**Background**

We are a specialist robot maker selling kits through hobby and education dealers. Clubs and schools want a small servo humanoid robot that performs on a table or gym floor. Their members will build it, knock it over and repair it themselves, so dealers want few kinds of spare part.

**Goals**

- Walk, kick and punch from stored motions, called up from a gamepad.
- Have 17 driven axes; how they are shared out is open.
- Swing an arm through 90° in 0.3 s or less.
- Hold 50 g in each hand with the arms straight out.
- Run for 0.66 h on a charge, at a mean 12.6 W from a 6 V supply.
- Sell as a complete kit for under 900 euros, which leaves about 400 euros for parts and packing.

**Constraints**

- Volume: 1,000 robots a year.
- Standing with its arms down, it fits a display box 400 mm high, 200 mm wide and 150 mm deep inside.
- Mass: 1.6 kg at most, ready to run.
- It must survive toppling from standing onto a hard floor.
- Use is indoors and dry, at 10 to 35 °C.
- It charges without being opened, in 4 h or less, from our 0.55 A charger with a 5.5 x 2.1 mm plug.
- It is programmed over a USB mini-B lead, whose grip measures 8.5 x 10.6 mm.
- One switch must stop every drive, without help from software.
- An owner must be able to replace any drive with ordinary hand tools and no soldering.

**Design reasoning**

**What the joints must carry**

I budget 1.3 kg. It may come nearer 1.4 kg, so the loads use 1.4 kg plus 0.1 kg in the hands. Link masses are estimates.

- **Squat on both feet.** About 1.15 kg rests on two knees, 62 mm off the load line with the thighs level: 1.15 / 2 x 9.81 x 0.062 = 0.35 N m.
- **One foot, torso upright.** The hip carries 1.2 kg centred 38 mm inboard: 1.2 x 9.81 x 0.038 = 0.45 N m.
- **Arm straight out.** Arm and 50 g at the fingertip, 142 mm from the shoulder roll axis: about 0.12 N m.

**1. Five axes in each leg, three in each arm, one in the neck**

Six in each leg and two in each arm also makes 17, and lets the legs turn. But a two-axis arm must give up swinging, lifting sideways or bending, and punches need all three. The robot therefore turns by letting its feet slip as it steps.

**2. One servo for all 17 axes**

The servo measures 38 x 19 x 38.5 mm, weighs 42 g and stalls at 0.73 N m on 6 V. I allow 0.6 of that, 0.44 N m, for the seconds of a motion. Stronger leg servos would add a second set of brackets, holders and spares, against the price aim.

| Axis | Needed, N m | Case |
|---|---|---|
| Neck | near 0 | vertical axis |
| Shoulder pitch, roll | 0.12 | arm out, 50 g |
| Elbow | 0.05 | forearm level, 50 g |
| Hip roll | 0.45 | one foot, upright |
| Hip pitch | 0.33 | full bow on both feet, hands empty, arms along the body: 0.8 / 2 x 9.81 x 0.085 |
| Knee | 0.35 | squat on both feet |
| Ankle roll | 0.27 | weight over the flat sole's inner edge, 18 mm away |
| Ankle pitch | 0.43 | weight 29 mm ahead of the ankle, the most that stored poses may use |

Hip roll exceeds the allowance, so stored steps lean the torso over the standing foot. They must anyway: upright, the centre of mass lies 31 mm inboard of the ankle and the sole's flat ends at 18 mm.

**3. Links of 62 mm, not the tallest robot the box allows**

With straight knees the robot stands 352 mm high. Scaled to 400 mm and 1.6 kg, its links would be 70 mm long, and the squat would take 1.35 / 2 x 9.81 x 0.070 = 0.46 N m, over the allowance.

**4. Every limb joint but the shoulder pitch held on both sides**

A U-bracket spans the servo. One leg is screwed to the horn; the other turns on an acetal bush in line with the shaft. A bracket on the horn alone would hold a load in the servo's mid-plane from 23.5 mm away and tilt the shaft in its small plain bearings. At stall the three horn screws carry 0.73 / (3 x 0.007) = 35 N each, so horns are glass-filled nylon.

Neck and shoulder pitch are overhung; at the shoulders, that keeps the torso narrow. An acetal ring of 30 mm round each shoulder horn limits tilt when the arm is knocked.

**5. Hips and ankles from one bracket, back to back**

Two short brackets are screwed web to web, a quarter turn apart, and two spring pins clock them. Crossing axes would save 37 mm of height at each place but need a special frame. With the shoulders, one bracket serves ten places.

**6. A kinked thigh, used again as the upper arm**

Two servos lie end to end between an ABS base and cap, each leaning 17.5°. The lean takes the knee servo out of the folding shin's way, so the knee bends 130°. It costs the hip the same angle forward, but 90° remains. The knee bracket's web sits 8 mm ahead of the shaft, which also clears the fold and makes left and right brackets differ.

**7. Feet**

The ankle roll servo lies flat in a holder on the sole, which puts its axis 15.5 mm above the floor. The sole is 122 x 66 mm, of 1.2 mm aluminium with both long edges folded up for stiffness. PET tape covers the screw heads underneath. Inner edges stand 20 mm apart.

**8. A torso built on one flat plate**

A single folded box would put bend errors between hips and shoulders. Instead, the flat back plate locates the hip servos and both side plates; 2.0 mm pegs enter a round hole and a slot. Frame screws reaching across bends lie in slots that give 0.7 mm each way.

The shoulder servos stand back to back with 4 mm between them, so the neck servo hangs in the head. The 85 mm battery does not fit the 79 mm between straight side plates, so these flare by 11° at the belly.

**9. Power and leads**

Five NiMH cells give 6 V and 1.4 Ah. All servos stalled draw 17 x 1.5 = 25.5 A, within the 30 A battery connector. The slide switch carries only logic, sound and the gate signal of two MOSFETs, 0.5 A at its peak, so a 1 A switch cuts every drive.

Leads run down the limbs' idler sides, round a 9 mm hub at each knee, and are tied at hips and shoulders. Each arm's free loop is 85 mm long; the joint needs 72 mm.

**Making, at 1,000 robots a year**

- Short brackets, 10,000 a year: 5052 aluminium, 1.5 mm, progressive die. Drawn collars give the M2 threads length.
- Forearm and knee brackets, hands, soles: 5052, laser and press brake. At 1,000 to 2,000 of each, no die pays. None has threads; their screws bite into plastic.
- Frame plates: 5052, turret punched, with tapped collars, half-sheared pegs or both; bent where they have flanges.
- Covers, link bases and caps, head cores: moulded ABS, with draft.
- Horns, shin and foot holders: moulded PA6-GF30.
- Bushes, cable guides, shoulder rings: moulded acetal.
- Boards: FR4. Sole tape and foam battery pads: die cut.
- Bought: servos, battery, connectors, switch, charge socket, speaker, receiver, ties, hand straps, pins, screws.

**Assembly**

1. Fix the hip servos to the back plate, then the deck with the hip plate.
2. Add the side plates with shoulder servos, then the top plate with the neck servo.
3. Build and fit the arms.
4. Build each leg from the sole up. Crossed brackets are joined first, while a driver reaches their webs.
5. Fit the control board, plug in the leads, tie them, and close the head.
6. Fit front plate, rear shell, battery and chest shell, and thread a strap through each palm.
7. Set each limb axis with a 2.9 mm gauge pin; the controller stores the offset.

Four screws free the chest shell to renew the battery. Most limb servos come out after their horn screws, bush and holder screws; the lead unplugs under the rear shell, and its ties are cut and renewed. Hip roll servos take longest, because the deck must come off.

**Check against the brief**

| Target | Verdict |
|---|---|
| 17 axes | met: 2 x 5 + 2 x 3 + 1 |
| Walk, kick, punch | to be tested, with leaning steps; a 2.4 GHz receiver takes the gamepad's calls |
| 90° in 0.3 s | to be tested; 90 / 440 = 0.20 s unloaded |
| 50 g in each hand | met, strapped on: the shoulder bears it, 0.12 of 0.44 N m. With the elbow straight the palm never faces up, so a loose object would fall; a hook-and-loop strap, 10 mm wide, passes through two slots in each palm and binds it. With the palm down each side of the strap carries 0.05 x 9.81 / 2 = 0.25 N. Its 100 mm close round a 20 mm rod with 10 mm of overlap, and 1 cm² of such tape holds several newtons in shear. The two straps add a little to the parts cost |
| 0.66 h at 12.6 W | to be tested: 8.4 Wh / 12.6 W = 0.67 h, no reserve for an aged battery. Even a new one is likely to fall short, as NiMH cells give less than their rated capacity at 2.1 A; the pack needs cells of higher capacity, chosen by their discharge curve |
| 400 x 200 x 150 mm | met: 352 x 170 x 122 mm |
| 1.6 kg | met: 1.3 to 1.4 kg |
| Toppling | to be tested |
| Indoors, dry, 10 to 35 °C | dry: met, no seals needed; temperatures: to be tested |
| Charging in 4 h | met: 3 h x 0.55 A = 1.65 Ah for 1.4 Ah, through the rear shell |
| USB lead | grip: met, 8.5 x 10.6 mm in a window of 9.5 x 12.5 mm; the mini-B socket behind it isn't in the model yet, and must be placed so that the plug seats fully |
| One switch | met: open, it removes the MOSFETs' gate signal without the processor, and nothing bridges them |
| Hand tools, no soldering | met: screws hold every servo, and its lead has a plug; the 2.9 mm gauge pin, which sets a new drive, is packed with the kit |
| Price | not costed: quotes for all parts and packing must be added up against the 400 euros before release; served by one servo type, one stamped bracket in ten places, and links shared by arms and thighs |

Weak spots, still open:

- There are no brakes, so the robot sags when switched off. Whether that suits clubs and schools is a question to you.
- One-legged poses are for seconds only, and not for deep squats: with the thigh level, one knee would need 1.3 x 9.81 x 0.062 = 0.79 N m, over stall. The knee load of each stored one-legged pose has to be worked out.
- Several axes folded together can bring a heel against the hip or rear shell; stored motions must avoid that, and the controller, which limits each axis singly, needs a check on them together.
- Head and rear shells have sharp inside corners, which need radii before the moulds are cut, and which the toppling test must watch.

design.py (build123d, millimetres) builds the pieces and their assembly, and ends with product, the parts list, where each made piece names the folder of its shop programs. Its other words: bodies: what moves as one, the first standing still; joins: how the copies of a body hold; joints: a tree, each at 0 in the pose drawn; flexible: thin and springy; cables: drawn only; order: each copy with the way it comes from, and how far; show: about six seconds of the product at work; yearly: how many are made in a year; spec: the ratings, loads, sizes and flows of such a product; drives: what moves each axis; tools: tool points with their payload; balances: it walks, flies, swims or balances. Part 1 of 3:

FILE: design.py
"""Humanoid: 17 servos, bent aluminium brackets, moulded holders and covers."""

import math

from build123d import *


# Servo. Its output is the Z axis, its case points along +X, and z = 0 lies midway between a bracket's legs.
SERVO_L, SERVO_W = 38, 19
NEAR, FAR = SERVO_W / 2, SERVO_L - SERVO_W / 2
SERVO_MID = (FAR - NEAR) / 2
SERVO_BOTTOM, SERVO_TOP, BOSS_TOP, BOSS_D = -20, 17.5, 18.5, 13
SERVO_SEAMS, GEAR_BEVEL = (-12, 7), (1.7, 4)  # the bevel is kept clear of the screw holes
HOLE_IN, HOLE_DEPTH, PIVOT_DEPTH = 3, 6, 8
NEAR_HOLES = [(HOLE_IN - NEAR, side * (NEAR - HOLE_IN)) for side in (-1, 1)]
FAR_HOLES = [(FAR - HOLE_IN, side * (NEAR - HOLE_IN)) for side in (-1, 1)]
SPLINE_D, SPLINE_ROOT, SPLINE_TEETH, SPLINE_TOP = 5.9, 5.3, 25, 22  # 25-tooth servo spline
JOURNAL_D, JOURNAL_FOOT = 6, 10
LEAD_Z, GROMMET = -15.5, 0.6
SEAT_PLAY, LEAD_IN, BOSS_HOLE_D = 0.2, 0.3, 13.4

# Screws and their holes
M2, M2_PITCH, M2_CLEAR, M2_WIDE, M2_PILOT = 2, 0.4, 2.2, 2.4, 1.6
M3, M3_PITCH, M3_CLEAR = 3, 0.5, 3.2
HEAD_D, HEAD_H, TAPPING_PITCH = 3.5, 0.9, 0.6  # JCIS 10-70 precision screws
SINK_D = 3.6
COLLAR_H = 0.8  # drawn out round each tapped hole in sheet
# The flat back plate is the frame's datum. Two half-sheared pegs locate one plate on the next, in a round hole and a slot of one and the same flange.
# Screws that reach across bends lie in slots, which take 0.7 along and 0.3 across, under the wide head of an ISO 7045 screw.
PEG_D, PEG_H, PEG_HOLE_D, PEG_SLOT_L, PEG_AT = 2, 0.8, 2.3, 3.3, 4.3
FRAME_SLOT, SHELL_SLOT = (3.4, 2.6), (3, M2_WIDE)  # length, width
FRAME_GAP = 0.4  # the top plate stands clear of the front and back plates' edges
DOWEL_D, DOWEL_HOLE_D, DOWEL_L = 2.14, 2.1, 4  # the ISO 8752 spring pin as it sits

# Horn, bushes and shoulder ring
HORN_D, HORN_T, HORN_CIRCLE, HORN_HOLES = 20, 4.2, 14, 8
HUB_D, HUB_CLEAR, HUB_RECESS, SOCKET_D = 8, 8.2, 5.9, 9
PIVOT_D, BUSH_D, BUSH_FLANGE_D, BUSH_FLANGE_T, END_PLAY = 6, 5.7, 8, 1.2, 0.5
GUIDE_HUB_D, GUIDE_CAP_D, GUIDE_GAP, GUIDE_CAP_T = 9, 15, 4.5, 2  # the cap stays 0.5 inside the knee's gauge hole
RING_D, RING_WALL, RING_PLAY = 30, 1.4, 0.3

# Sheet metal
SHEET, THIN_SHEET, BEND_R = 1.5, 1.2, 1.5  # soles and hands are of the thin sheet
BEND, THIN_BEND = SHEET + BEND_R, THIN_SHEET + BEND_R
SPAN_IN = 47
INNER = SPAN_IN / 2
OUTER = INNER + SHEET
BRACKET_W, WEB_W, WEB_L = 20, 22, 20
SHORT_REACH, FOREARM_REACH, KNEE_REACH, KNEE_OFFSET = 18.5, 24, 24, 8
PRONG, IDLER_R, PIN_D = 3, 6.5, 1.6
# Zero of each limb's axes, set on the finished robot: a 2.9 mm gauge pin through the hole in the bracket's idler leg lies in a notch of the holder or back plate.
# The shoulder pitch is set at 0, near mid travel, with the arm raised sideways to 165: the pin just slides along the web's lower edge into the side plate's front hole.
GAUGE_D, GAUGE_AT = 3, 9.5
SHOULDER_GAUGE = (14, BRACKET_W / 2 + GAUGE_D / 2)  # ahead of the axis, and below it
CORNER_PINS_AT, CORNER_PINS_W = 7, 14  # kept two thicknesses off the bend
TIE_W, TIE_T, TIE_HEAD = 1.8, 0.7, (3.6, 3.6, 2.6)
TIE_D, TIE_AT, TIE_OFF = 2.2, 11, 5.5  # the ties have holes of their own, beside the gauge hole
WAIST_TIE_Y, WAIST_TIE_DOWN, WAIST_TIE_SPAN = 17, 8, 5  # on the side plate: from its middle, down its belly, and between the two holes
SHIN_SCREWS = (12, 28)
HAND_W, HAND_HEEL, HAND_BACK, PALM_L, FINGER_L, FINGER_ANGLE = 39, 11, 14, 42, 16, 55
HEEL_PINS, FINGER_PINS = (31, 14), (32, 5)
THUMB_LIP, LITTLE_LIP = (7, 35, 10), (14, 37, 7)  # from, to, height
STRAP_W, STRAP_T, STRAP_HALF, STRAP_SLOT = 10, 0.8, 14.5, (2.5, 13)  # the palm's slots are kept two thicknesses off the lips' bends
SOLE_IN, SOLE_OUT, SOLE_L, SOLE_EDGE_L, TOE_W = 21, 45, 122, 110, 29
INNER_EAR, OUTER_EAR = (11.5, 4, 28, 2, 7), (8, 4, 36, 12, 30)  # height, height of the waist, length, and the run and radius of the sweep down to toe and heel
SOLE_SCREWS = (26, 26)
TAPE_T, TAPE_L, TAPE_W, TAPE_R = 0.1, 100, 52, 5

# Holders
PLATE, RIM, DRAFT = 2, 1.4, 1
HOLDER_HALF = NEAR + SEAT_PLAY + RIM
HOLDER_BACK = SERVO_BOTTOM - PLATE
LINK, KINK = 62, 17.5
BASE_RIM_H, CAP_FROM, CAP_T, CAP_RIM_H = 6, 21, 1.6, 3
CAP_GROOVE = (1.2, 0.4)  # width, depth
THRUST_D, SMALL_THRUST_D = 15, 12
SHIN_SEAT, GUSSET_H, FOOT_FLOOR, FOOT_RIM = 33, 20, 4.7, 1.8
POCKET_DEPTH, SHIN_POCKETS, FOOT_POCKETS = 2.3, [(8.5, 18, 5), (14, 6, 6.5)], [(37, 19), (19, 33)]  # coring: offset, length, width
ANKLE_Z = NEAR + FOOT_FLOOR + THIN_SHEET + TAPE_T

# Torso. Its origin lies midway between the hip roll axes.
HIP_X, SHOULDER_X, SHOULDER_Z, NECK_Y = 31, 45.5, 77, 3.5
FRONT, BACK, TOP = -26.5, -SERVO_BOTTOM + SHEET, 94
MID_Y, INSIDE_D = (FRONT + BACK) / 2, BACK - FRONT - 2 * SHEET
SIDE_X = SHOULDER_X - INNER + SERVO_TOP + SHEET
RING_H = SHOULDER_X - SIDE_X - RING_PLAY
WAIST_Z, FLARE, FLARE_L, LIP_ANGLE, LIP_L, LIP_W = 48, 11, 38, 50, 5, 27
BELLY_X, BELLY_Z = 45.5, 15
SIDE_FLANGE, SIDE_FLANGE_FROM, TOP_FLANGE_W = 7.5, 53, 36
FRAME_SCREW_X, FRAME_SCREW_Z, TOP_SCREW_Y = 34.5, (57, 86.5), (MID_Y - 8.5, MID_Y + 8.5)
TOP_SLOT, TOP_SLOT_AT = (3, 12), (28.5, 2)
SIDE_PEG_Z, TOP_PEG_Y, HIP_PEG_X = (63.5, 79.5), 14, 26
DECK_Z, DECK_FLANGE, DECK_SCREW_Z, FLANGE_HOLE = 21, 6.5, 14.5, 3.5
END_FLANGE_W, END_SCREW_Y = 30, 11.5  # the deck's ends, to which the side plates are screwed
FRONT_FLANGE_X, REAR_FLANGE_X, CHEST_SCREW_X, DECK_SCREW_X = 31.5, 23, 27.5, 17
HIP_PLATE_SCREWS = [(x, -12.5) for x in (-34, 34)]
BAY_TOP = SHOULDER_Z - FAR
RADIO_WINDOW, LEAD_NOTCH = (10, 20), (24, 8)
# Windows that save weight, as x, y, length and width; the battery socket passes through the first one of the back plate
BACK_WINDOWS = [(0, 44.2, 46, 18), (0, 66, 46, 18), (0, 84, 46, 10), (0, 26, 36, 10), (-17, 0, 14, 10), (17, 0, 14, 10)]
DECK_WINDOWS, HIP_WINDOWS, FRONT_WINDOWS = [(0, -3.5, 42, 18)], [(-15.5, 2, 10, 16), (15.5, 2, 10, 16)], [(-21, 74, 14, 20), (7, 84, 18, 9)]
WIRE_X, WIRE_Z, WIRE_BUSH_D, WIRE_BUSH_BORE = 32, 45, 12.7, 9.5  # the bore passes the six-way plug, 7.5 across its corners
WAIST_SCREWS, YOKE_SCREWS = ([(s * FRAME_SCREW_X, z) for s in (-1, 1)] for z in FRAME_SCREW_Z)
BELT_SCREWS, DECK_SCREWS = ([(s * x, DECK_SCREW_Z) for s in (-1, 1)] for x in (CHEST_SCREW_X, DECK_SCREW_X))

# Chest shell: half outlines from the shoulder round to the tip of the tongue, and how far each stands off the rim
SHELL = 1.6
CHEST_RIM = [(38.5, 95), (43.8, 50), (45.3, 13), (24.7, 9.3), (14, -4.8), (0, -9.7)]
CHEST_CREASE = [(37, 93.5), (36.2, 58), (29.5, 23), (22.6, 9.6), (13, -3.5), (0, -8)]
CHEST_SHIELD = [(30, 87), (29, 60), (24, 33), (18.5, 24), (10, 18.5), (0, 17)]
RIM_H, CREASE_H, SHIELD_H, CROWN_R, CROWN_Z, NECKLINE = 2.6, 4, 9, 420, 48, 2.5
CLIP_X, CLIP_SLOPE, CLIP_LEAN = 34, 50, 15  # the bevel across each upper corner: where it leaves the top edge, its slope, and its lean
CHEST_SCREWS = BELT_SCREWS + YOKE_SCREWS
SOUND_SLOTS, SLOT_W = [(3.4, 15.6, 33), (2.7, 14.5, 28.5), (1.7, 11.2, 24)], 2.2  # from x, to x, z
WELL_D, WELL_BOSS_D = 4.6, 7.6
RIB_X, RIB_L, RIB_T = 21, 12, 0.9  # two ribs keep the battery in its bay

# Rear shell: half outline, low flanks, and a hump over the control board
REAR_RIM = [(40, 96, 5), (45, 20, 5), (39, 12, 5)]
REAR_WALL, FLANK_D, REAR_D, REAR_EDGE, REAR_DRAFT = 1.4, 16, 19, 3.5, 2
HUMP_W, HUMP_H, HUMP_R = 56, 56, 8
REAR_SCREWS, WELL_RUN = [(-27.5, 20), (27.5, 20)], 10
TOP_GATE, BOTTOM_GATE, ARM_GATE, ARM_GATE_Z = (57, 12), (42, 12), (14, 6.5), 41  # width, height
USB_WINDOW = (9.5, 12.5)  # in the hump, facing backward; it passes the 8.5 x 10.6 grip of a USB mini-B plug

# Head, about the neck axis on the top plate. Rows: height, and half widths at crease, cheek, seam, temple and nape
HEAD_WALL = 1.4
HEAD_ROWS = [(2, 7.8, 11.8, 13.9, 12.3, 9.6), (10, 10.2, 14.2, 15.3, 13.3, 10.2), (50, 17, 20.8, 21.8, 19.6, 14)]
FACE_Y, CREASE_Y, CHEEK_Y, SEAM_Y, TEMPLE_Y, NAPE_Y, OCCIPUT_Y = -35.3, -34.3, -30, -SERVO_MID, 8, 11.8, 12.4
CROWN, CHIN, HEAD_SLOPE = 48.5, 4.3, 1.5
DOME_R, CROWN_EDGE_R, CHEEK_R, TEMPLE_R = 160, 1, 8, 6  # the crown's arch from ear to ear, and the blends round it and down the flanks
JAW_NOTCH = [(0.2, 4.6), (6.3, 8.2, 2), (10.2, 4.6)]  # one to each side of the chin's point
EYE_X, EYE_Z, EYE_D, LAMP_D, LAMP_H = 13, 28.5, 7.5, 4.8, 5.2
EYE_FLOOR = -32
HEAD_SCREW_X, HEAD_SCREW_Z, HEAD_BOSS_D, HEAD_WELL_Y = 13.8, 39, 4.6, 6.5
CORE_T, EAR_T, EAR_X, EAR_H, CORE_CHEEK_L = 1.2, 2, 17, 8, 10
CORE_Z = INNER - SERVO_BOTTOM
HEAD_LEAD_Z, HEAD_SLOT_W = INNER - LEAD_Z, 4.5  # the slot is open below, so the shell goes on over the plugged lead

# Electrics
BOARD_T, BOARD_L, BOARD_W, BOARD_Z, BOARD_HOLES, SPACER_H = 1.6, 52, 48, 54, (46, 42), 4
SPACER_AF, SPACER_STUD, SPACER_BORE = 4, 3, 3.2
USB_AT, BATTERY_SOCKET, SENSOR_SOCKET = (19, 7), (-13.5, -9.8), (0, -11.5)
# JST SH connectors: ways and place on the control board. No two are alike, so no lead fits the wrong socket.
PORTS = {"Gamepad": (6, (-21.5, -2.4)), "Panel": (3, (-22.3, 15.2)), "Bus": (4, (21, -2.9)), "Speaker": (2, (21, -10))}
SH_PITCH, SH_T, SH_H, SH_BACK, SH_NOSE, SH_MATED = 1, 2.9, 4.25, 1.7, 3, 6.3
SENSOR_L, SENSOR_W, SENSOR_AT, SENSOR_HOLES = 25, 30, (-17, 71), [(9.5, -12), (-9.5, 12)]
LAMP_BOARD_T, LAMP_BOARD = 1.2, [(-12, -4.5), (12, -4.5), (14.2, -2), (14.2, 6), (-14.2, 6), (-14.2, -2)]
LAMP_PEGS, LAMP_PEG_D, LAMP_WIRES_AT = [(-5, 1), (5, 1)], 2, (11.3, 4.4)
LAMP_BOARD_BACK = -FAR - 0.4
LAMP_BOARD_FACE = LAMP_BOARD_BACK - LAMP_BOARD_T
PITCH, CHANNELS, PIN, HEADER_D, HEADER_ROW, PLUG_L = 2.54, 15, 0.64, 10.5, 4, 14  # 2.54 mm servo connector
CELL_D, CELL_L, CELLS = 17, 29, 5  # 2/3 A cells
BATTERY_L, BATTERY_Z = CELLS * CELL_D, DECK_Z + CELL_D / 2
PAD_L, PAD_W, PAD_T, PAD_R, PAD_X = 12, 20, 12, 2, 28.5
TAB_W, TAB_T, TAB_STUCK, TAB_OUT, TAB_UP = 12, 0.2, 22, 4, 11
XT_W, XT_H, XT_PITCH, XT_PIN, XT_HOLE_D, XT_NOSE, SOCKET_L, XT_GRIP = 15.5, 8.1, 7.2, 3.5, 4.5, 7.5, 16, 15  # XT60 connector
SPEAKER_D, SPEAKER_T, SPEAKER_Z = 28, 4, 63
SWITCH_AT, SWITCH_HOLES, KNOB_SLOT, KNOB, THROW, TERMINAL_X = (32.5, 68), 19, (4, 8), 3, 4, 4
KNOB_L = 2  # the knob stays below the hump's edge, and off the floor when the robot lies on its back
JACK_AT, JACK_D, JACK_L, JACK_NUT = (33.5, 32), 8, 13, (10, 2)  # DC socket 5.5 x 2.1, M8 x 1
RECEIVER, RECEIVER_AT = (22, 28, 7), (19, 71)
WIRE_D, SIGNAL_D, POWER_D, WIRE_GAP, LANE = 1.1, 0.8, 2.4, 0.05, 1.3
LEAD_W = 3 * WIRE_D + 2 * WIRE_GAP
LOOP_X, LOOP_Y, LOOP_R = (2, 10), (37.5, 36.3), 3.5  # the rear shell's service loops under the hump: where the switch's wires and the ground wire turn, and the layers they lie in
HARNESS, TIE_LANE = OUTER + 2.5, 10.3  # where the first lead passes a bracket's tie: from the middle of the U, and from the middle of its leg

# The controller holds the limits; the nearest, hip pitch forward and ankle roll outward, leave 3 and 2.5 degrees before bracket and servo meet
# No axis takes more than 176 of the servo's 180 degrees. The horn's 8 holes on its 25 teeth are a vernier with steps of 360 / 200 = 1.8 degrees,
# so a horn sits within 0.9 of true, and the 2 degrees left at each end take up the offset even on the second best tooth.
LIMITS = {"neck": (-88, 88), "shoulder pitch": (-86, 90), "shoulder roll": (0, 170), "elbow": (-88, 88),
          "hip roll": (-15, 80), "hip pitch": (-60, 90), "knee": (0, 130), "ankle pitch": (-70, 85), "ankle roll": (-60, 18)}
POSE = {"neck": 8,
        "right shoulder pitch": 88, "right shoulder roll": 67, "right elbow": -31,
        "left shoulder pitch": 82, "left shoulder roll": 128, "left elbow": -40,
        "right hip roll": 0, "right hip pitch": 33, "right knee": 58, "right ankle pitch": 33, "right ankle roll": 13,
        "left hip roll": 0, "left hip pitch": -38, "left knee": 47, "left ankle pitch": -39, "left ankle roll": 2}
STALL, RATED, SPEED, STALL_A = 0.73, 0.44, 440, 1.5
SIDES = (("right", -1), ("left", 1))
SHIN_SLANT = math.degrees(math.atan2(KNEE_OFFSET, KNEE_REACH + SHIN_SEAT))
X, Y, Z = Vector(1, 0, 0), Vector(0, 1, 0), Vector(0, 0, 1)
BASE = (Align.CENTER, Align.CENTER, Align.MIN)


def tan(degrees):
    return math.tan(math.radians(degrees))


def outline(corners):
    """A flat face through corners (x, y), or (x, y, radius) where they are rounded."""
    if sum(a[0] * b[1] - b[0] * a[1] for a, b in zip(corners, corners[1:] + corners[:1])) < 0:
        corners = corners[::-1]
    with BuildSketch() as sketch:
        Polygon(*[corner[:2] for corner in corners], align=None)
        for x, y, radius in (corner for corner in corners if len(corner) == 3):
            fillet(sketch.vertices().sort_by_distance((x, y, 0))[0], radius)
    return sketch.sketch


def both_sides(half):
    """Corners on the +x side, followed by their mirror images."""
    return half + [(-x, *rest) for x, *rest in half[::-1]]


def bend(edge, length, angle, sheet=SHEET):
    """The bend along the x axis of the plane edge, toward its +z if positive, and the plane of the flange after it."""
    axis = Axis(edge.from_local_coords((0, 0, sheet + BEND_R if angle > 0 else -BEND_R)), edge.x_dir * math.copysign(1, angle))
    section = Face(Wire.make_polygon([edge.from_local_coords((x * length / 2, 0, z)) for x, z in ((-1, 0), (1, 0), (1, sheet), (-1, sheet))]))
    origin, up = edge.origin - axis.position, edge.z_dir
    turn = Axis((0, 0, 0), axis.direction)
    return Solid.revolve(section, abs(angle), axis), Plane(axis.position + origin.rotate(turn, abs(angle)), edge.x_dir, up.rotate(turn, abs(angle)))


def edge_of(plane, x, y, turn=0):
    """A plane on the edge of a panel at (x, y), with its y axis turned to point off the panel."""
    return Plane(plane.location * Pos(x, y) * Rot(0, 0, turn))


def collars(plane, spots):
    """The collars that are drawn out of a panel, toward its +z, so that an M2 thread in it is more than a diameter long."""
    return [plane.location * Pos(x, y, SHEET) * (Solid.make_cylinder((M2 + SHEET) / 2, COLLAR_H) - Solid.make_cylinder(M2 / 2, COLLAR_H)) for x, y in spots]


def half_shear(plane, spots):
    """Pushes pegs out of a panel of the piece being built, toward its +z; each has a rolled edge that leads it in, and leaves a pit behind it."""
    pit = Solid.make_cylinder(PEG_D / 2, PEG_H)
    peg = pit.chamfer(LEAD_IN, None, pit.edges().sort_by(Axis.Z)[-1:])
    for shape, height, mode in ((peg, SHEET, Mode.ADD), (pit, 0, Mode.SUBTRACT)):
        add([plane.location * Pos(x, y, height) * shape for x, y in spots], mode=mode)


def slots(windows):
    """Round-ended windows (x, y, length, width)."""
    with BuildSketch() as sketch:
        for x, y, length, width in windows:
            with Locations((x, y)):
                SlotOverall(max(length, width), min(length, width), rotation=90 * (width > length))
    return sketch.sketch


def screw_slots(spots, along, size=FRAME_SLOT):
    """Slots for screws, along X or Y of their panel."""
    return slots([(*spot, *(size if along == X else size[::-1])) for spot in spots])


def horn_holes(*angles):
    return [(HORN_CIRCLE / 2 * math.cos(math.radians(a)), HORN_CIRCLE / 2 * math.sin(math.radians(a))) for a in angles]


FORK_SCREWS, DIAGONAL_SCREWS = horn_holes(90, 180, 270), horn_holes(45, 135, 225, 315)
LONG_SCREWS, CROSS_SCREWS, DOWELS = horn_holes(90, 270), horn_holes(0, 180), horn_holes(45, 225)


def grid(size):
    return [(x * size[0] / 2, y * size[1] / 2) for x in (-1, 1) for y in (-1, 1)]


# ---------------------------------------------------------------- brackets


def idler_leg(root, offset, half, ties):
    """The leg that tapers from the web to a round end about the pivot, with the gauge hole and the holes for a cable tie."""
    feet = [Vector(root, offset + side * half) for side in (-1, 1)]
    touch = [foot.normalized().rotate(Axis.Z, -side * math.degrees(math.acos(IDLER_R / foot.length))) * IDLER_R for foot, side in zip(feet, (-1, 1))]
    with BuildSketch() as sketch:
        with BuildLine():
            Polyline(touch[1], feet[1], feet[0], touch[0])
            ThreePointArc(touch[0], (IDLER_R, 0), touch[1])
        make_face()
        Circle(PIVOT_D / 2, mode=Mode.SUBTRACT)
        with Locations(Vector(root - BEND, offset).normalized() * GAUGE_AT):
            Circle(GAUGE_D / 2, mode=Mode.SUBTRACT)
        for spot in ties:
            with Locations(spot):
                Circle(TIE_D / 2, mode=Mode.SUBTRACT)
    return sketch.sketch


def bracket(reach, offset=0, tapped=(), clear=CROSS_SCREWS + DIAGONAL_SCREWS, close=(), ties=()):
    """A U that spans a servo: a fork for the horn at +z, a pivot hole at -z, and the web at x = -reach, with its tapped, clear and close holes."""
    root, half, web_half = BEND - reach, BRACKET_W / 2, OUTER - BEND
    web = Plane((-reach, offset, 0), Y, X)
    notch, step = HUB_CLEAR / 2, (WEB_W - BRACKET_W) / 2
    knuckles = [[(-HORN_CIRCLE / 2, side * half, 4)] if offset * side < 0 else [] for side in (-1, 1)]
    with BuildPart() as part:
        with BuildSketch(web):
            add(outline(both_sides([(half, -web_half), (half, -WEB_L / 2 - 2 * step, 1), (WEB_W / 2, -WEB_L / 2, 1), (WEB_W / 2, WEB_L / 2, 1), (half, WEB_L / 2 + 2 * step, 1), (half, web_half)])))
            Circle(notch, mode=Mode.SUBTRACT)
            for spots, d in (([*LONG_SCREWS, *clear], M2_CLEAR), (tapped, M2), (close, DOWEL_HOLE_D)):
                for spot in spots:
                    with Locations(spot):
                        Circle(d / 2, mode=Mode.SUBTRACT)
        extrude(amount=SHEET)
        for collar in collars(web, tapped):
            add(collar)
        for side in (0, 1):
            add(bend(edge_of(web, 0, web_half * (1 - 2 * side), 180 * side), BRACKET_W, 90)[0])
        with BuildSketch(Plane.XY.offset(INNER)) as fork:
            add(outline([(root, offset - half), *knuckles[0], (PRONG, -half, 2), (PRONG, half, 2), *knuckles[1], (root, offset + half)]))
            with Locations((notch, 0)):
                SlotCenterToCenter(2 * notch, 2 * notch, mode=Mode.SUBTRACT)
            fillet([v for v in fork.vertices() if abs(v.X - PRONG) < 0.01 and abs(abs(v.Y) - notch) < 0.01], 2)
            with Locations(*FORK_SCREWS):
                Circle(M2_CLEAR / 2, mode=Mode.SUBTRACT)
            with Locations(*horn_holes(135, 225), *[(CORNER_PINS_AT - reach, offset * 0.8 + side * CORNER_PINS_W / 2) for side in (-1, 1)]):
                Circle(PIN_D / 2, mode=Mode.SUBTRACT)
        extrude(amount=SHEET)
        extrude(Plane.XY.offset(-OUTER) * idler_leg(root, offset, half, ties), SHEET, dir=Z)
    return part.part


def make_short_bracket():
    return bracket(SHORT_REACH, tapped=CROSS_SCREWS, clear=(), close=DIAGONAL_SCREWS, ties=[(-TIE_AT, side * TIE_OFF) for side in (-1, 1)])


def make_forearm_bracket():
    return bracket(FOREARM_REACH)


def make_left_knee_bracket():
    return bracket(KNEE_REACH, -KNEE_OFFSET, clear=CROSS_SCREWS + DIAGONAL_SCREWS + grid(SHIN_SCREWS))


def make_right_knee_bracket():
    with BuildPart() as part:
        add(mirror(make_left_knee_bracket(), Plane.XZ, mode=Mode.PRIVATE))
    return part.part


def make_left_hand():
    """The heel lies on the forearm's web at z = 0; the back of the hand is at +x and the thumb at -y."""
    heel, half = Plane((0, 0, 0), Y, -Z), HAND_W / 2
    knuckle, palm = bend(edge_of(heel, 0, HAND_BACK - THIN_BEND), HAND_W, 90, THIN_SHEET)
    joint, fingers = bend(edge_of(palm, 0, PALM_L), HAND_W, FINGER_ANGLE, THIN_SHEET)
    with BuildPart() as part:
        with BuildSketch(heel):
            add(outline(both_sides([(half, -HAND_HEEL, 2), (half, HAND_BACK - THIN_BEND)])))
            Circle(HUB_CLEAR / 2, mode=Mode.SUBTRACT)
            with Locations(*DIAGONAL_SCREWS):
                Circle(M2_CLEAR / 2, mode=Mode.SUBTRACT)
            with GridLocations(*HEEL_PINS, 2, 2):
                Circle(PIN_D / 2, mode=Mode.SUBTRACT)
        extrude(amount=THIN_SHEET)
        add([knuckle, joint])
        with BuildSketch(palm):
            Rectangle(HAND_W, PALM_L, align=(Align.CENTER, Align.MIN))
            add(slots(both_sides([(STRAP_HALF + STRAP_T / 2, PALM_L / 2 - THIN_BEND, *STRAP_SLOT)])), mode=Mode.SUBTRACT)
        extrude(amount=THIN_SHEET)
        with BuildSketch(fingers):
            add(outline(both_sides([(half, 0), (half, FINGER_L, 4)])))
            with Locations(*[(side * FINGER_PINS[0] / 2, FINGER_PINS[1]) for side in (-1, 1)]):
                Circle(PIN_D / 2, mode=Mode.SUBTRACT)
        extrude(amount=THIN_SHEET)
        for side, (start, end, high) in ((-1, THUMB_LIP), (1, LITTLE_LIP)):
            fold, lip = bend(edge_of(palm, side * half, (start + end) / 2, -90 * side), end - start, 90, THIN_SHEET)
            add(fold)
            tip = -side * (end - start) / 2
            with BuildSketch(lip):
                add(outline([(tip, 0), (tip * 0.8, high, 3), (tip * 0.1, high, 6), (-tip, 3.5, 2), (-tip, 0)]))
            extrude(amount=THIN_SHEET)
    return part.part


def make_right_hand():
    with BuildPart() as part:
        add(mirror(make_left_hand(), Plane.YZ, mode=Mode.PRIVATE))
    return part.part


def make_sole():
    """The underside is z = 0, the ankle stands over the origin, and +x is the outer side. Toe and heel are alike, so one sole fits both feet."""
    inner, outer, edge = THIN_BEND - SOLE_IN, SOLE_OUT - THIN_BEND, SOLE_EDGE_L / 2
    middle = (inner + outer) / 2
    toe = [(inner, edge), (middle - TOE_W / 2, SOLE_L / 2, 10), (middle + TOE_W / 2, SOLE_L / 2, 10), (outer, edge)]
    with BuildPart() as part:
        with BuildSketch():
            add(outline(toe + [(x, -y, *r) for x, y, *r in toe[::-1]]))
        extrude(amount=THIN_SHEET)
        with Locations(Plane((SERVO_MID, 0, 0), X, -Z)), GridLocations(*SOLE_SCREWS, 2, 2):
            CounterSinkHole(M2_CLEAR / 2, SINK_D / 2, counter_sink_angle=90)
        for x, turn, (high, waist, long, run, sweep) in ((inner, 90, INNER_EAR), (outer, -90, OUTER_EAR)):
            fold, flange = bend(edge_of(Plane.XY, x, 0, turn), SOLE_EDGE_L, 90, THIN_SHEET)
            add(fold)
            with BuildSketch(flange):
                add(outline(both_sides([(edge, 0), (edge - run, high, sweep), (edge - long, high, 3), (edge - long - (high - waist), waist, 2)])))
            extrude(amount=THIN_SHEET)
    return part.part


def make_sole_tape():
    with BuildPart() as part:
        with BuildSketch():
            RectangleRounded(TAPE_W, TAPE_L, TAPE_R)
        extrude(amount=TAPE_T)
    return part.part


# ---------------------------------------------------------------- torso frame

HIP_SERVO_HOLES = [(s * (HIP_X - x), y) for s in (-1, 1) for x, y in NEAR_HOLES + FAR_HOLES]
HIP_FAR_HOLES = [(s * (HIP_X - x), y) for s in (-1, 1) for x, y in FAR_HOLES]
SENSOR_SCREWS = [(SENSOR_AT[0] - x, SENSOR_AT[1] + z) for x, z in SENSOR_HOLES]
BOARD_SCREWS = [(x, BOARD_Z + z) for x, z in grid(BOARD_HOLES)]
PLAIN_THREADS = [(x, z) for x, z in BOARD_SCREWS if z > BOARD_Z]
WIRE_BUSHES = [(s * WIRE_X, WIRE_Z) for s in (-1, 1)]
TOP_SCREWS = [(s * FRAME_SCREW_X, y) for s in (-1, 1) for y in TOP_SCREW_Y]
# Each side plate stands on its own two pegs of the back plate. Front and top plate are pegged to the left side plate only, and the deck to the hip plate only.
PEG_X = SIDE_X - BEND - PEG_AT
BACK_PEGS = [(s * PEG_X, z) for s in (-1, 1) for z in SIDE_PEG_Z]
FRONT_PEGS, TOP_PEGS = [(PEG_X, z) for z in SIDE_PEG_Z], [(PEG_X, MID_Y + s * TOP_PEG_Y) for s in (-1, 1)]
HIP_PEGS = [(s * HIP_PEG_X, BEND + PEG_AT - SERVO_TOP - SHEET) for s in (-1, 1)]
END_SCREWS = [(s * END_SCREW_Y, FLANGE_HOLE) for s in (-1, 1)]
# The side plate's flared belly, and the deck's end flange that lies against it: where the deck's flat ends, and how far down the belly the flange starts
BELLY = bend(edge_of(Plane.XY, 0, WAIST_Z, 180), INSIDE_D, -FLARE)[1]
END_FLANGE_FROM = (BELLY.origin.Y - DECK_Z + BEND - (SHEET + BEND) * math.sin(math.radians(FLARE))) / math.cos(math.radians(FLARE))
DECK_X = SIDE_X - BELLY.from_local_coords((0, END_FLANGE_FROM, SHEET + BEND)).Z


def tapped_flange(edge, long, high, spots, pegs=(), angle=90):
    """A bend on an edge, and the flange after it with its collared M2 holes. pegs: where along it the round hole and the slot for the next plate's pegs lie."""
    fold, flange = bend(edge, long, angle)
    with BuildPart() as part:
        add(fold)
        with BuildSketch(flange):
            add(outline(both_sides([(long / 2, 0), (long / 2, high, 2)])))
            with Locations(*spots):
                Circle(M2 / 2, mode=Mode.SUBTRACT)
            if pegs:
                with Locations((pegs[0], PEG_AT)):
                    Circle(PEG_HOLE_D / 2, mode=Mode.SUBTRACT)
                with Locations((pegs[1], PEG_AT)):
                    SlotOverall(PEG_SLOT_L, PEG_HOLE_D, mode=Mode.SUBTRACT)
        extrude(amount=SHEET)
        add(collars(flange, spots))
    return part.part


def make_side_plate():
    """Carries a shoulder servo, and ties it to the deck. The outer face is z = 0, y is the height in the torso, and +z points inward."""
    half, flat, top = INSIDE_D / 2 - 0.4, INSIDE_D / 2 - BEND, TOP - SHEET - BEND
    flare, belly = bend(edge_of(Plane.XY, 0, WAIST_Z, 180), 2 * flat, -FLARE)
    tuck, lip = bend(edge_of(belly, 0, FLARE_L), LIP_W, LIP_ANGLE)
    with BuildPart() as part:
        with BuildSketch():
            add(outline(both_sides([(flat, WAIST_Z), (flat, top)])))
            with Locations((0, SHOULDER_Z)):
                Circle(BOSS_HOLE_D / 2, mode=Mode.SUBTRACT)
            with Locations((0, SHOULDER_Z - SHOULDER_GAUGE[1])), GridLocations(2 * SHOULDER_GAUGE[0], 0, 2, 1):
                Circle(GAUGE_D / 2, mode=Mode.SUBTRACT)
            with Locations(*[(y, SHOULDER_Z - x) for x, y in FAR_HOLES]):
                Circle(M2_CLEAR / 2, mode=Mode.SUBTRACT)
        extrude(amount=SHEET)
        with Locations(*[Plane((y, SHOULDER_Z - x, 0), X, -Z) for x, y in NEAR_HOLES]):
            CounterSinkHole(M2_CLEAR / 2, SINK_D / 2, counter_sink_angle=90)
        add([flare, tuck])
        with BuildSketch(belly):
            add(outline(both_sides([(flat, 0), (flat, 2), (half, 5, 2), (half, FLARE_L, 2)])))
            add(screw_slots([(x, END_FLANGE_FROM + y) for x, y in END_SCREWS], Y), mode=Mode.SUBTRACT)
            with Locations((0, WAIST_TIE_DOWN)), GridLocations(2 * WAIST_TIE_Y, WAIST_TIE_SPAN, 2, 2):
                Circle(TIE_D / 2, mode=Mode.SUBTRACT)
        extrude(amount=SHEET)
        with BuildSketch(lip):
            add(outline(both_sides([(LIP_W / 2, 0), (LIP_W / 2, LIP_L, 2)])))
        extrude(amount=SHEET)
        middle = (SIDE_FLANGE_FROM + top) / 2
        for s in (-1, 1):
            screws, pegs = [(s * (middle - z), FLANGE_HOLE) for z in FRAME_SCREW_Z], [s * (middle - z) for z in SIDE_PEG_Z]
            add(tapped_flange(edge_of(Plane.XY, s * flat, middle, -90 * s), top - SIDE_FLANGE_FROM, SIDE_FLANGE, screws, pegs))
        add(tapped_flange(edge_of(Plane.XY, 0, top), TOP_FLANGE_W, SIDE_FLANGE, [(y - MID_Y, FLANGE_HOLE) for y in TOP_SCREW_Y], (TOP_PEG_Y, -TOP_PEG_Y)))
    return part.part


def make_deck():
    """The battery's floor, a tray that opens downward. Its top is z = 0. Chest shell, back plate and both side plates are screwed to its four flanges."""
    top, front, rear = Plane((0, 0, 0), X, -Z), -FRONT - BEND, BEND + SHEET - BACK
    on_flange = lambda spots: [(x, DECK_Z - z - BEND) for x, z in spots]
    with BuildPart() as part:
        with BuildSketch(top):
            add(outline(both_sides([(DECK_X, rear, 2), (DECK_X, front, 2)])))
            add(slots(DECK_WINDOWS), mode=Mode.SUBTRACT)
        extrude(amount=SHEET)
        with Locations(*HIP_PLATE_SCREWS):
            CounterSinkHole(M2_CLEAR / 2, SINK_D / 2, counter_sink_angle=90)
        half_shear(top, [(x, -y) for x, y in HIP_PEGS])
        add(tapped_flange(edge_of(top, 0, front), 2 * FRONT_FLANGE_X, DECK_FLANGE, on_flange(BELT_SCREWS)))
        add(tapped_flange(edge_of(top, 0, rear, 180), 2 * REAR_FLANGE_X, DECK_FLANGE, on_flange(DECK_SCREWS)))
        for s in (-1, 1):
            add(tapped_flange(edge_of(top, s * DECK_X, -MID_Y, -90 * s), END_FLANGE_W, DECK_FLANGE, END_SCREWS, angle=90 - FLARE))
    return part.part


def make_hip_plate():
    """Ties the two hip servos together behind their horns. Its front is z = 0, and +z points backward."""
    half, top = HIP_X + NEAR, DECK_Z - SHEET - BEND
    with BuildPart() as part:
        with BuildSketch():
            add(outline(both_sides([(half, -NEAR, 2), (half, top)])))
            with Locations((-HIP_X, 0), (HIP_X, 0)):
                Circle(BOSS_HOLE_D / 2, mode=Mode.SUBTRACT)
            with Locations(*HIP_FAR_HOLES):
                Circle(M2_CLEAR / 2, mode=Mode.SUBTRACT)
            add(slots(HIP_WINDOWS), mode=Mode.SUBTRACT)
        extrude(amount=SHEET)
        screws = [(x, y + SERVO_TOP + SHEET - BEND) for x, y in HIP_PLATE_SCREWS]
        add(tapped_flange(edge_of(Plane.XY, 0, top), 2 * half, SIDE_FLANGE, screws, (HIP_PEG_X, -HIP_PEG_X)))
    return part.part


def make_front_plate():
    """Closes the chest above the battery's bay, and carries speaker, sensor board and receiver. Its outside is z = 0 and +z points inward, so +x is the robot's right."""
    tapped = [(-x, z) for x, z in SENSOR_SCREWS]
    with BuildPart() as part:
        with BuildSketch():
            add(outline(both_sides([(SIDE_X, BAY_TOP, 2), (SIDE_X, SHOULDER_Z - 5), (SIDE_X - 2, TOP - SHEET - FRAME_GAP, 2)])))
            add(slots([(-x, *rest) for x, *rest in [(RECEIVER_AT[0] + 2, RECEIVER_AT[1], *RADIO_WINDOW), *FRONT_WINDOWS]]), mode=Mode.SUBTRACT)
            with Locations(*[(-FRAME_SCREW_X, z) for z in FRAME_SCREW_Z]):
                Circle(M2_WIDE / 2, mode=Mode.SUBTRACT)
            add(screw_slots([(FRAME_SCREW_X, z) for z in FRAME_SCREW_Z], X), mode=Mode.SUBTRACT)
            with Locations(*tapped):
                Circle(M2 / 2, mode=Mode.SUBTRACT)
        extrude(amount=SHEET)
        add(collars(Plane.XY, tapped))
        half_shear(Plane.XY, [(-x, z) for x, z in FRONT_PEGS])
    return part.part


def make_back_plate():
    """Its outside is z = 0. The board's two upper standoffs have no collars; the plain sheet's thread outlasts their nylon studs."""
    half, tapped = HIP_X + NEAR, BOARD_SCREWS + REAR_SCREWS
    with BuildPart() as part:
        with BuildSketch():
            add(outline(both_sides([(half, -NEAR, 2), (half, BELLY_Z + 1), (BELLY_X, BELLY_Z + 6, 2), (SIDE_X, WAIST_Z), (SIDE_X, TOP - SHEET - FRAME_GAP, 2)])))
            with Locations((-HIP_X, 0), (HIP_X, 0)):
                Circle(PIVOT_D / 2, mode=Mode.SUBTRACT)
                with Locations((0, -GAUGE_AT)):
                    Circle(GAUGE_D / 2, mode=Mode.SUBTRACT)
            with Locations(*HIP_SERVO_HOLES):
                Circle(M2_CLEAR / 2, mode=Mode.SUBTRACT)
            with Locations(*WAIST_SCREWS, *YOKE_SCREWS):
                Circle(M2_WIDE / 2, mode=Mode.SUBTRACT)
            add(screw_slots(DECK_SCREWS, Y), mode=Mode.SUBTRACT)
            with Locations(*tapped):
                Circle(M2 / 2, mode=Mode.SUBTRACT)
            with Locations(*WIRE_BUSHES):
                Circle(WIRE_BUSH_D / 2, mode=Mode.SUBTRACT)
            add(slots(BACK_WINDOWS), mode=Mode.SUBTRACT)
        extrude(amount=SHEET)
        add(collars(Plane.XY, [spot for spot in tapped if spot not in PLAIN_THREADS]))
        half_shear(Plane.XY, BACK_PEGS)
    return part.part


def make_top_plate():
    """Its top is z = 0; +z points down and +y forward."""
    half, (notch, deep) = SIDE_X - 2, LEAD_NOTCH
    forward = lambda spots: [(x, -y, *rest) for x, y, *rest in spots]
    with BuildPart() as part:
        with BuildSketch():
            add(outline(forward(both_sides([(half, FRONT, 2), (half, BACK, 2), (notch / 2, BACK, 2), (notch / 2, BACK - deep)]))))  # the notch is the way for the shoulder pitch leads
            with Locations((0, -NECK_Y)):
                Circle(HUB_CLEAR / 2, mode=Mode.SUBTRACT)
                with Locations(*DIAGONAL_SCREWS):
                    Circle(M2_CLEAR / 2, mode=Mode.SUBTRACT)
            with Locations(*forward([(FRAME_SCREW_X, y) for y in TOP_SCREW_Y])):
                Circle(M2_WIDE / 2, mode=Mode.SUBTRACT)
            add(screw_slots(forward([(-FRAME_SCREW_X, y) for y in TOP_SCREW_Y]), X), mode=Mode.SUBTRACT)
            add(slots(forward(both_sides([(*TOP_SLOT_AT, *TOP_SLOT)]))), mode=Mode.SUBTRACT)
        extrude(amount=SHEET)
        half_shear(Plane.XY, forward(TOP_PEGS))
    return part.part


# ---------------------------------------------------------------- holders, horn and bushes

LINK_SERVOS = [Pos(-LINK / 2, 0) * Rot(0, 0, KINK), Pos(LINK / 2, 0) * Rot(0, 0, 180 - KINK)]
LINK_SCREWS = [tuple((servo * Pos(x, y)).position)[:2] for servo in LINK_SERVOS for x, y in FAR_HOLES]


def link_outline(start, half, radius):
    """The kinked strip over both servos of a link, from x = start along each."""
    ends = [(LINK_SERVOS[1] * Pos(start, side * half)).position for side in (1, -1)]
    apex = [LINK / 2 * tan(KINK) + side * half / math.cos(math.radians(KINK)) for side in (-1, 1)]
    return outline([(0, apex[0], 6), *[(p.X, p.Y, radius) for p in ends], (0, apex[1], 6), *[(-p.X, p.Y, radius) for p in ends[::-1]]])


def wedge(wall, narrow, wide):
    """The room between the far ends of a link's servos, less a wall; it reaches so far to each side of their middle."""
    corners = [(LINK_SERVOS[1] * Pos(FAR + SEAT_PLAY + wall, y)).position for y in (narrow, -wide)]
    return outline(both_sides([(p.X, p.Y, 0.5) for p in corners]))


def link_rim(start):
    """Walls round the far ends of both servos, and the hollow wedge between them."""
    with BuildSketch() as sketch:
        add(link_outline(start, HOLDER_HALF, 0.5))
        for servo in LINK_SERVOS:
            with Locations(servo * Pos(SERVO_MID - 10, 0)):
                RectangleRounded(SERVO_L + 20 + 2 * SEAT_PLAY, SERVO_W + 2 * SEAT_PLAY, 0.8, mode=Mode.SUBTRACT)
        add(wedge(RIM, 4.5, NEAR + 0.5), mode=Mode.SUBTRACT)
    return sketch.sketch


def thrust_boss(outer_d):
    """A boss on a holder's back, about the pivot, that limits the end play of the bracket's leg. A large one is cored into two rings."""
    with BuildPart() as part:
        with BuildSketch(Plane.XY.offset(HOLDER_BACK)):
            Circle(outer_d / 2)
            if outer_d - PIVOT_D > 6 * RIM:
                Circle(outer_d / 2 - RIM, mode=Mode.SUBTRACT)
                Circle(PIVOT_D / 2 + RIM)
        extrude(amount=-(INNER + HOLDER_BACK - END_PLAY))
    return part.part


def make_link_base():
    seat = Plane.XY.offset(SERVO_BOTTOM)
    with BuildPart() as part:
        extrude(seat * link_outline(-NEAR, HOLDER_HALF, 5), PLATE, dir=-Z, taper=DRAFT)
        extrude(seat * link_rim(4), BASE_RIM_H, dir=Z, taper=DRAFT)
        with Locations(*LINK_SERVOS):
            add(thrust_boss(THRUST_D))
            Hole(PIVOT_D / 2)
            with Locations((-GAUGE_AT, 0)):
                Hole(GAUGE_D / 2)
        with Locations(*LINK_SCREWS):
            Hole(M2_CLEAR / 2)
    return part.part


def make_link_cap():
    seat = Plane.XY.offset(SERVO_TOP)
    with BuildPart() as part:
        extrude(seat * link_outline(CAP_FROM, NEAR + SEAT_PLAY, 1), CAP_T, dir=Z, taper=DRAFT)
        extrude(seat * (wedge(0, NEAR - 0.5, NEAR - 0.5) - wedge(RIM, 4, NEAR - 2.5)), CAP_RIM_H, dir=-Z, taper=DRAFT)
        with Locations(seat.offset(CAP_T)), Locations(*LINK_SCREWS):
            CounterSinkHole(M2_CLEAR / 2, SINK_D / 2, CAP_T, 90)
        with Locations(seat.offset(CAP_T)):
            Box(CAP_GROOVE[0], LINK, 2 * CAP_GROOVE[1], mode=Mode.SUBTRACT)
    return part.part


def make_shin_holder():
    """An angle with two gussets: its plate lies on the servo's bottom, its end wall under the knee bracket's web."""
    wall, top = FAR + SEAT_PLAY, SERVO_TOP + 1
    height = top - SERVO_BOTTOM
    lean, seat = height * tan(DRAFT / 2), Plane((SHIN_SEAT, 0, 0), Y, X)
    with BuildPart() as part:
        with BuildSketch(Plane.XY.offset(SERVO_BOTTOM)):
            add(outline([(-NEAR, -HOLDER_HALF, 4), (SHIN_SEAT, -HOLDER_HALF), (SHIN_SEAT, HOLDER_HALF), (-NEAR, HOLDER_HALF, 4)]))
        extrude(amount=-PLATE)
        with BuildSketch(Plane.XY.offset(SERVO_BOTTOM)):
            add(outline([(0, -HOLDER_HALF), (SHIN_SEAT + 2, -HOLDER_HALF), (SHIN_SEAT + 2, HOLDER_HALF), (0, HOLDER_HALF)]))
            with Locations((SERVO_MID - 10, 0)):
                RectangleRounded(SERVO_L + 20 + 2 * SEAT_PLAY, SERVO_W + 2 * SEAT_PLAY, 0.8, mode=Mode.SUBTRACT)
        extrude(amount=height, taper=DRAFT / 2 + 0.05)
        with BuildSketch(Plane.XZ):
            add(outline([(-1, SERVO_BOTTOM + 2), (wall - 1, SERVO_BOTTOM + GUSSET_H), (wall + lean + 0.1, SERVO_BOTTOM + GUSSET_H + 1), (wall + lean + 0.4, top + 1), (-1, top + 1)]))
            with Locations((SHIN_SEAT, 0)):
                Rectangle(6, 2 * SPAN_IN, align=(Align.MIN, Align.CENTER))
        extrude(amount=SERVO_W, both=True, mode=Mode.SUBTRACT)
        add(thrust_boss(SMALL_THRUST_D))
        Hole(PIVOT_D / 2)
        with Locations((-GAUGE_AT, 0)):
            Hole(GAUGE_D / 2)
        with Locations(Plane.XY.offset(SERVO_BOTTOM)), Locations(*NEAR_HOLES, *FAR_HOLES):
            Hole(M2_CLEAR / 2, PLATE)
        with BuildSketch(seat):
            for offset, length, width in SHIN_POCKETS:
                with Locations((0, -offset), (0, offset)):
                    RectangleRounded(length, width, 1)
        extrude(amount=-POCKET_DEPTH, mode=Mode.SUBTRACT)
        with BuildSketch(seat):
            Circle(HUB_D / 2)
        extrude(amount=SHEET)
        chamfer(part.faces().sort_by(Axis.X)[-1].edges(), LEAD_IN)
        with Locations(seat.offset(SHEET)):
            Hole(HUB_D / 2 - RIM, SHEET + POCKET_DEPTH)
        with Locations(seat), GridLocations(*SHIN_SCREWS, 2, 2):
            Hole(M2_PILOT / 2, SHIN_SEAT - FAR)
    return part.part

def make_foot_holder():
    """An angle about the servo's middle, with a pivot hole at each end, so that it fits both feet. The sole lies at -y."""
    half, floor, front = SERVO_L / 2 + SEAT_PLAY + FOOT_RIM, -NEAR - FOOT_FLOOR, SERVO_TOP + 1.5
    seat = Plane((0, floor, 0), X, -Y)
    with BuildPart() as part:
        with BuildSketch(Plane.XY.offset(SERVO_BOTTOM)):
            add(outline(both_sides([(half, floor), (half, NEAR, 5)])))
        extrude(amount=-PLATE)
        with BuildSketch(Plane.XY.offset(SERVO_BOTTOM)):
            add(outline(both_sides([(half, floor - 2), (half, 3 - NEAR), (half - FOOT_RIM, 3 - NEAR), (half - FOOT_RIM, -NEAR)])))
        extrude(amount=front - SERVO_BOTTOM, taper=DRAFT / 2 + 0.05)
        split(bisect_by=seat, keep=Keep.BOTTOM)
        with Locations((-SERVO_MID, 0), (SERVO_MID, 0)):
            add(thrust_boss(SMALL_THRUST_D))
            Hole(PIVOT_D / 2)
            with Locations((0, GAUGE_AT)):
                Hole(GAUGE_D / 2)
        with Locations(Plane.XY.offset(SERVO_BOTTOM)), Locations(*[(x - SERVO_MID, y) for x, y in NEAR_HOLES + FAR_HOLES]):
            Hole(M2_CLEAR / 2, PLATE)
        with BuildSketch(seat):
            for length, width in FOOT_POCKETS:
                RectangleRounded(length, width, 1)
        extrude(amount=-POCKET_DEPTH, mode=Mode.SUBTRACT)
        with Locations(seat), GridLocations(*SOLE_SCREWS, 2, 2):
            Hole(M2_PILOT / 2, FOOT_FLOOR)
    return part.part


def spline(play):
    corners = [Vector((SPLINE_ROOT if k % 2 else SPLINE_D) / 2 + play, 0).rotate(Axis.Z, 180 * k / SPLINE_TEETH) for k in range(2 * SPLINE_TEETH)]
    return outline([(p.X, p.Y) for p in corners])


def make_horn():
    """Drawn as it sits on the servo: its face is the bracket's inner face. All eight holes are alike, so any of them may lie in line with the bracket."""
    flange, foot = INNER - HORN_T, BOSS_TOP + RING_PLAY
    with BuildPart() as part:
        with BuildSketch(Plane.XZ):
            add(outline([(M3_CLEAR / 2, foot), (SOCKET_D / 2, foot), (SOCKET_D / 2, flange), (HORN_D / 2, flange), (HORN_D / 2, INNER), (HUB_D / 2, INNER),
                         (HUB_D / 2, OUTER - LEAD_IN), (HUB_D / 2 - LEAD_IN, OUTER), (HUB_RECESS / 2, OUTER), (HUB_RECESS / 2, INNER), (M3_CLEAR / 2, INNER)]))
        revolve(axis=Axis.Z)
        extrude(Plane.XY.offset(foot) * spline(0.01), SPLINE_TOP - foot, dir=Z, mode=Mode.SUBTRACT)
        with Locations((0, 0, foot)):
            Cone(SPLINE_D / 2 + LEAD_IN, SPLINE_ROOT / 2 - LEAD_IN, 3 * LEAD_IN, align=BASE, mode=Mode.SUBTRACT)
        with Locations((0, 0, INNER)), PolarLocations(HORN_CIRCLE / 2, HORN_HOLES):
            Hole(M2_PILOT / 2)
    return part.part


BUSH_L = OUTER + SERVO_BOTTOM + END_PLAY
SHANK = [(M3_CLEAR / 2, 0), (BUSH_D / 2 - 0.4, 0), (BUSH_D / 2, 0.4), (BUSH_D / 2, BUSH_L)]


def make_pivot_bush():
    """Stands on the servo's bottom at z = 0; the bracket's leg turns on it."""
    with BuildPart() as part:
        with BuildSketch(Plane.XZ):
            add(outline([*SHANK, (BUSH_FLANGE_D / 2, BUSH_L), (BUSH_FLANGE_D / 2, BUSH_L + BUSH_FLANGE_T, 0.5), (M3_CLEAR / 2, BUSH_L + BUSH_FLANGE_T)]))
        revolve(axis=Axis.Z)
    return part.part


def make_cable_guide():
    """The knee's pivot bush, with a hub that the leads pass round and a cap that keeps them on it."""
    cap, seat = BUSH_L + GUIDE_GAP, BUSH_L + BUSH_FLANGE_T
    with BuildPart() as part:
        with BuildSketch(Plane.XZ):
            add(outline([*SHANK, (GUIDE_HUB_D / 2 - 0.1, BUSH_L), (GUIDE_HUB_D / 2, cap, 0.5), (GUIDE_CAP_D / 2, cap), (GUIDE_CAP_D / 2, cap + GUIDE_CAP_T, 0.8),
                         (3.2, cap + GUIDE_CAP_T), (3.1, seat), (M3_CLEAR / 2, seat)]))
        revolve(axis=Axis.Z)
    return part.part


def make_shoulder_ring():
    """Rides on the horn's rim between side plate and shoulder bracket, and limits the arm's tilt under a knock. The plate is z = 0."""
    high, bore = RING_H, HORN_D / 2 + 0.15
    with BuildPart() as part:
        with BuildSketch(Plane.XZ):
            add(outline([(RING_D / 2, 0), (RING_D / 2 - 0.2, high, 1.5), (bore, high), (bore, high - 2.5), (bore + 1.1, high - 2.5), (bore + 1.2, high - RING_WALL - 0.2),
                         (RING_D / 2 - RING_WALL - 0.2, high - RING_WALL - 0.2), (RING_D / 2 - RING_WALL, 0)]))
        revolve(axis=Axis.Z)
    return part.part


# ---------------------------------------------------------------- covers


def chest_section(half, height, inset):
    """A closed outline through the six points of a half: neckline, curved flank, edge and round tongue."""
    right = [Vector(x, z, height) for x, z in half]
    left = [Vector(-p.X, p.Y, p.Z) for p in right]
    inward = [(-1, -1), (-1, 0), (-0.95, 0.8), (-0.6, 0.9), (-0.6, 0.8), (0, 1)]
    right, left = ([p + Vector(way * dx, dy) * inset for p, (dx, dy) in zip(points, inward)] for points, way in ((right, 1), (left, -1)))
    tongue = Edge.make_spline([right[3], right[4], right[5], left[4], left[3]], parameters=[0, 1.1, 2, 2.9, 4])
    return Wire([Edge.make_three_point_arc(left[0], (0, right[0].Y - NECKLINE, height), right[0]), Edge.make_three_point_arc(*right[:3]), Edge.make_line(right[2], right[3]), tongue,
                 Edge.make_line(left[3], left[2]), Edge.make_three_point_arc(left[2], left[1], left[0])])


def chest_body(wall):
    """The chest as a solid, or with a wall the room inside it."""
    start = -1 if wall else 0
    sections = [chest_section(CHEST_RIM, start, wall), chest_section(CHEST_RIM, RIM_H - wall * 0.9, wall + 0.15),
                chest_section(CHEST_CREASE, CREASE_H - wall, wall * 0.6), chest_section(CHEST_SHIELD, SHIELD_H + 0.2 - wall, wall * 0.3)]
    crown = Solid.make_sphere(CROWN_R - wall, Plane((0, CROWN_Z, SHIELD_H - CROWN_R), -Z, Y))
    body = (Solid.make_loft(sections, ruled=True) & crown).solid()
    for s in (-1, 1):
        bevel = Plane(Pos(s * CLIP_X, CHEST_RIM[0][1]) * Rot(0, 0, -s * CLIP_SLOPE) * Rot(CLIP_LEAN - 90, 0, 0))
        body = body.split(bevel.offset(-wall), Keep.BOTTOM)
    return body


def screw_well_bosses(places, height):
    return [Solid.make_cone(WELL_BOSS_D / 2, WELL_BOSS_D / 2 + (height + 2) * tan(DRAFT), height + 2, Plane((x, y, -2))) for x, y in places]


def screw_wells(places, height):
    return [Solid.make_cone(WELL_D / 2, WELL_D / 2 + height * tan(DRAFT), height, Plane((x, y, SHEET))) for x, y in places]


def chest_room():
    ribs = [Solid.extrude_taper(Pos(s * RIB_X, BATTERY_Z) * Face.make_rect(RIB_T, RIB_L), Z * SHIELD_H, -DRAFT / 2 - 0.1) for s in (-1, 1)]
    return chest_body(SHELL).cut(*screw_well_bosses(CHEST_SCREWS, SHIELD_H), *ribs)


def make_chest_shell():
    """The rim lies on z = 0, and y is the height in the torso."""
    with BuildPart() as part:
        add(chest_body(0))
        add(chest_room(), mode=Mode.SUBTRACT)
        add(screw_wells(CHEST_SCREWS, SHIELD_H), mode=Mode.SUBTRACT)
        with BuildSketch():
            add(screw_slots(YOKE_SCREWS, X, SHELL_SLOT))
            add(screw_slots(BELT_SCREWS, Y, SHELL_SLOT))
            for start, end, z in SOUND_SLOTS:
                with Locations(*[(side * (start + end) / 2, z) for side in (-1, 1)]):
                    SlotOverall(end - start, SLOT_W)
        extrude(amount=SHIELD_H + 1, mode=Mode.SUBTRACT)
    return part.part


def rear_body(wall):
    """The rear shell as a solid, or with a wall the room inside it."""
    start, rise = -1 if wall else 0, REAR_D - FLANK_D
    with BuildPart() as part:
        with BuildSketch(Plane.XY.offset(start)):
            add(outline(both_sides(REAR_RIM)))
            offset(amount=-wall - start * tan(REAR_DRAFT))
        extrude(amount=FLANK_D - wall - start, taper=REAR_DRAFT)
        fillet(part.faces().sort_by(Axis.Z)[-1].edges(), REAR_EDGE - wall)
        with BuildSketch(Plane.XY.offset(FLANK_D - wall)), Locations((0, BOARD_Z)):
            RectangleRounded(HUMP_W - wall, HUMP_H - wall, HUMP_R - wall / 2)
        extrude(amount=rise, taper=45)
    return part.part


def rear_gates():
    """Openings in the rim: at both ends and both sides, for the servo leads."""
    gates = [((0, BOARD_Z), Y, TOP_GATE), ((0, BOARD_Z), -Y, BOTTOM_GATE), ((0, ARM_GATE_Z), X, ARM_GATE), ((0, ARM_GATE_Z), -X, ARM_GATE)]
    cuts = []
    for (x, y), outward, (wide, high) in gates:
        section = Plane(Vector(x, y) + outward * (HUMP_H / 2 + 11), Z.cross(outward), outward) * outline(both_sides([(wide / 2 + 0.8, -1), (wide / 2, high, 1.5)]))
        cuts.append(Solid.extrude(section.face(), outward * WELL_RUN))
    return cuts


def side_wells(d, start):
    """The wells of the rear shell's upper screws, which run out to its sides, or their walls."""
    return [Solid.extrude_taper(Plane.XY.offset(start) * slots([(x + math.copysign(WELL_RUN / 2, x), z, WELL_RUN + d, d)]).face(), Z * REAR_D, -DRAFT) for x, z in YOKE_SCREWS]


def rear_room():
    return rear_body(REAR_WALL).cut(*screw_well_bosses(REAR_SCREWS, REAR_D), *side_wells(WELL_BOSS_D, -2))


def make_rear_shell():
    """The rim lies on z = 0, y is the height in the torso, and -x is the robot's left, where the flank carries switch and charge socket."""
    with BuildPart() as part:
        add(rear_body(0))
        add(rear_room(), mode=Mode.SUBTRACT)
        add(screw_wells(REAR_SCREWS, REAR_D) + side_wells(WELL_D, SHEET) + rear_gates(), mode=Mode.SUBTRACT)
        with Locations(*REAR_SCREWS, *YOKE_SCREWS):
            Hole(M2_WIDE / 2, REAR_D)
        with BuildSketch(Plane.XY.offset(FLANK_D)):
            with Locations((-SWITCH_AT[0], SWITCH_AT[1])):
                RectangleRounded(*KNOB_SLOT, 0.5)
                with GridLocations(0, SWITCH_HOLES, 1, 2):
                    Circle(M2_CLEAR / 2)
            with Locations((-JACK_AT[0], JACK_AT[1])):
                Circle(JACK_D / 2 + 0.1)
        extrude(amount=-2 * REAR_WALL, mode=Mode.SUBTRACT)
        with BuildSketch(Plane.XY.offset(REAR_D)), Locations((USB_AT[0], BOARD_Z + USB_AT[1])):
            RectangleRounded(*USB_WINDOW, 1.5)
        extrude(amount=-REAR_WALL, mode=Mode.SUBTRACT)
    return part.part


def head_section(row, way, wall):
    """The plan of the head's front (way -1) or rear (way 1) half at one height."""
    z, crease, cheek, seam, temple, nape = row
    flank, corner, end = ((cheek, CHEEK_Y), (crease, CREASE_Y), FACE_Y) if way < 0 else ((temple, TEMPLE_Y), (nape, NAPE_Y), OCCIPUT_Y)
    right = [Vector(seam - wall, SEAM_Y - way * bool(wall), z), Vector(flank[0] - wall, flank[1] - way * wall * 0.35, z), Vector(corner[0] - wall * 0.5, corner[1] - way * wall, z)]
    left = [Vector(-p.X, p.Y, z) for p in right]
    blend = (CHEEK_R if way < 0 else TEMPLE_R) - wall
    with BuildLine() as plan:
        FilletPolyline(*right, radius=blend)
        ThreePointArc(right[2], (0, end - way * wall, z), left[2])
        FilletPolyline(*left[::-1], radius=blend)
        Line(left[0], right[0])
    return plan.wire()


def head_body(way, wall):
    """Half the head as a solid, or with a wall the room inside it, which is open below."""
    reach = 30
    slope = reach * tan(HEAD_SLOPE)
    low = [(SEAM_Y - way * reach, CHIN - slope), (SEAM_Y + way * reach, CHIN + slope)] if not wall else [(SEAM_Y - way * reach, -50), (SEAM_Y + way * reach, -50)]
    profile = low + [(y, 2 * CROWN) for y, _ in low[::-1]]
    above_chin = Solid.extrude(Face(Wire.make_polygon([(-reach, y, z) for y, z in profile])), X * 2 * reach)
    dome = Solid.make_cone(DOME_R - wall + slope, DOME_R - wall - slope, 2 * reach, Plane((0, SEAM_Y - way * reach, CROWN - DOME_R), -Z, Y * way))
    body = (Solid.make_loft([head_section(row, way, wall) for row in HEAD_ROWS], ruled=True) & above_chin & dome).solid()
    brow = [edge for edge in body.faces().sort_by(Axis.Z)[-1].edges() if abs(edge.center().Y - SEAM_Y) > 0.1]
    return body if wall else body.fillet(CROWN_EDGE_R, brow)
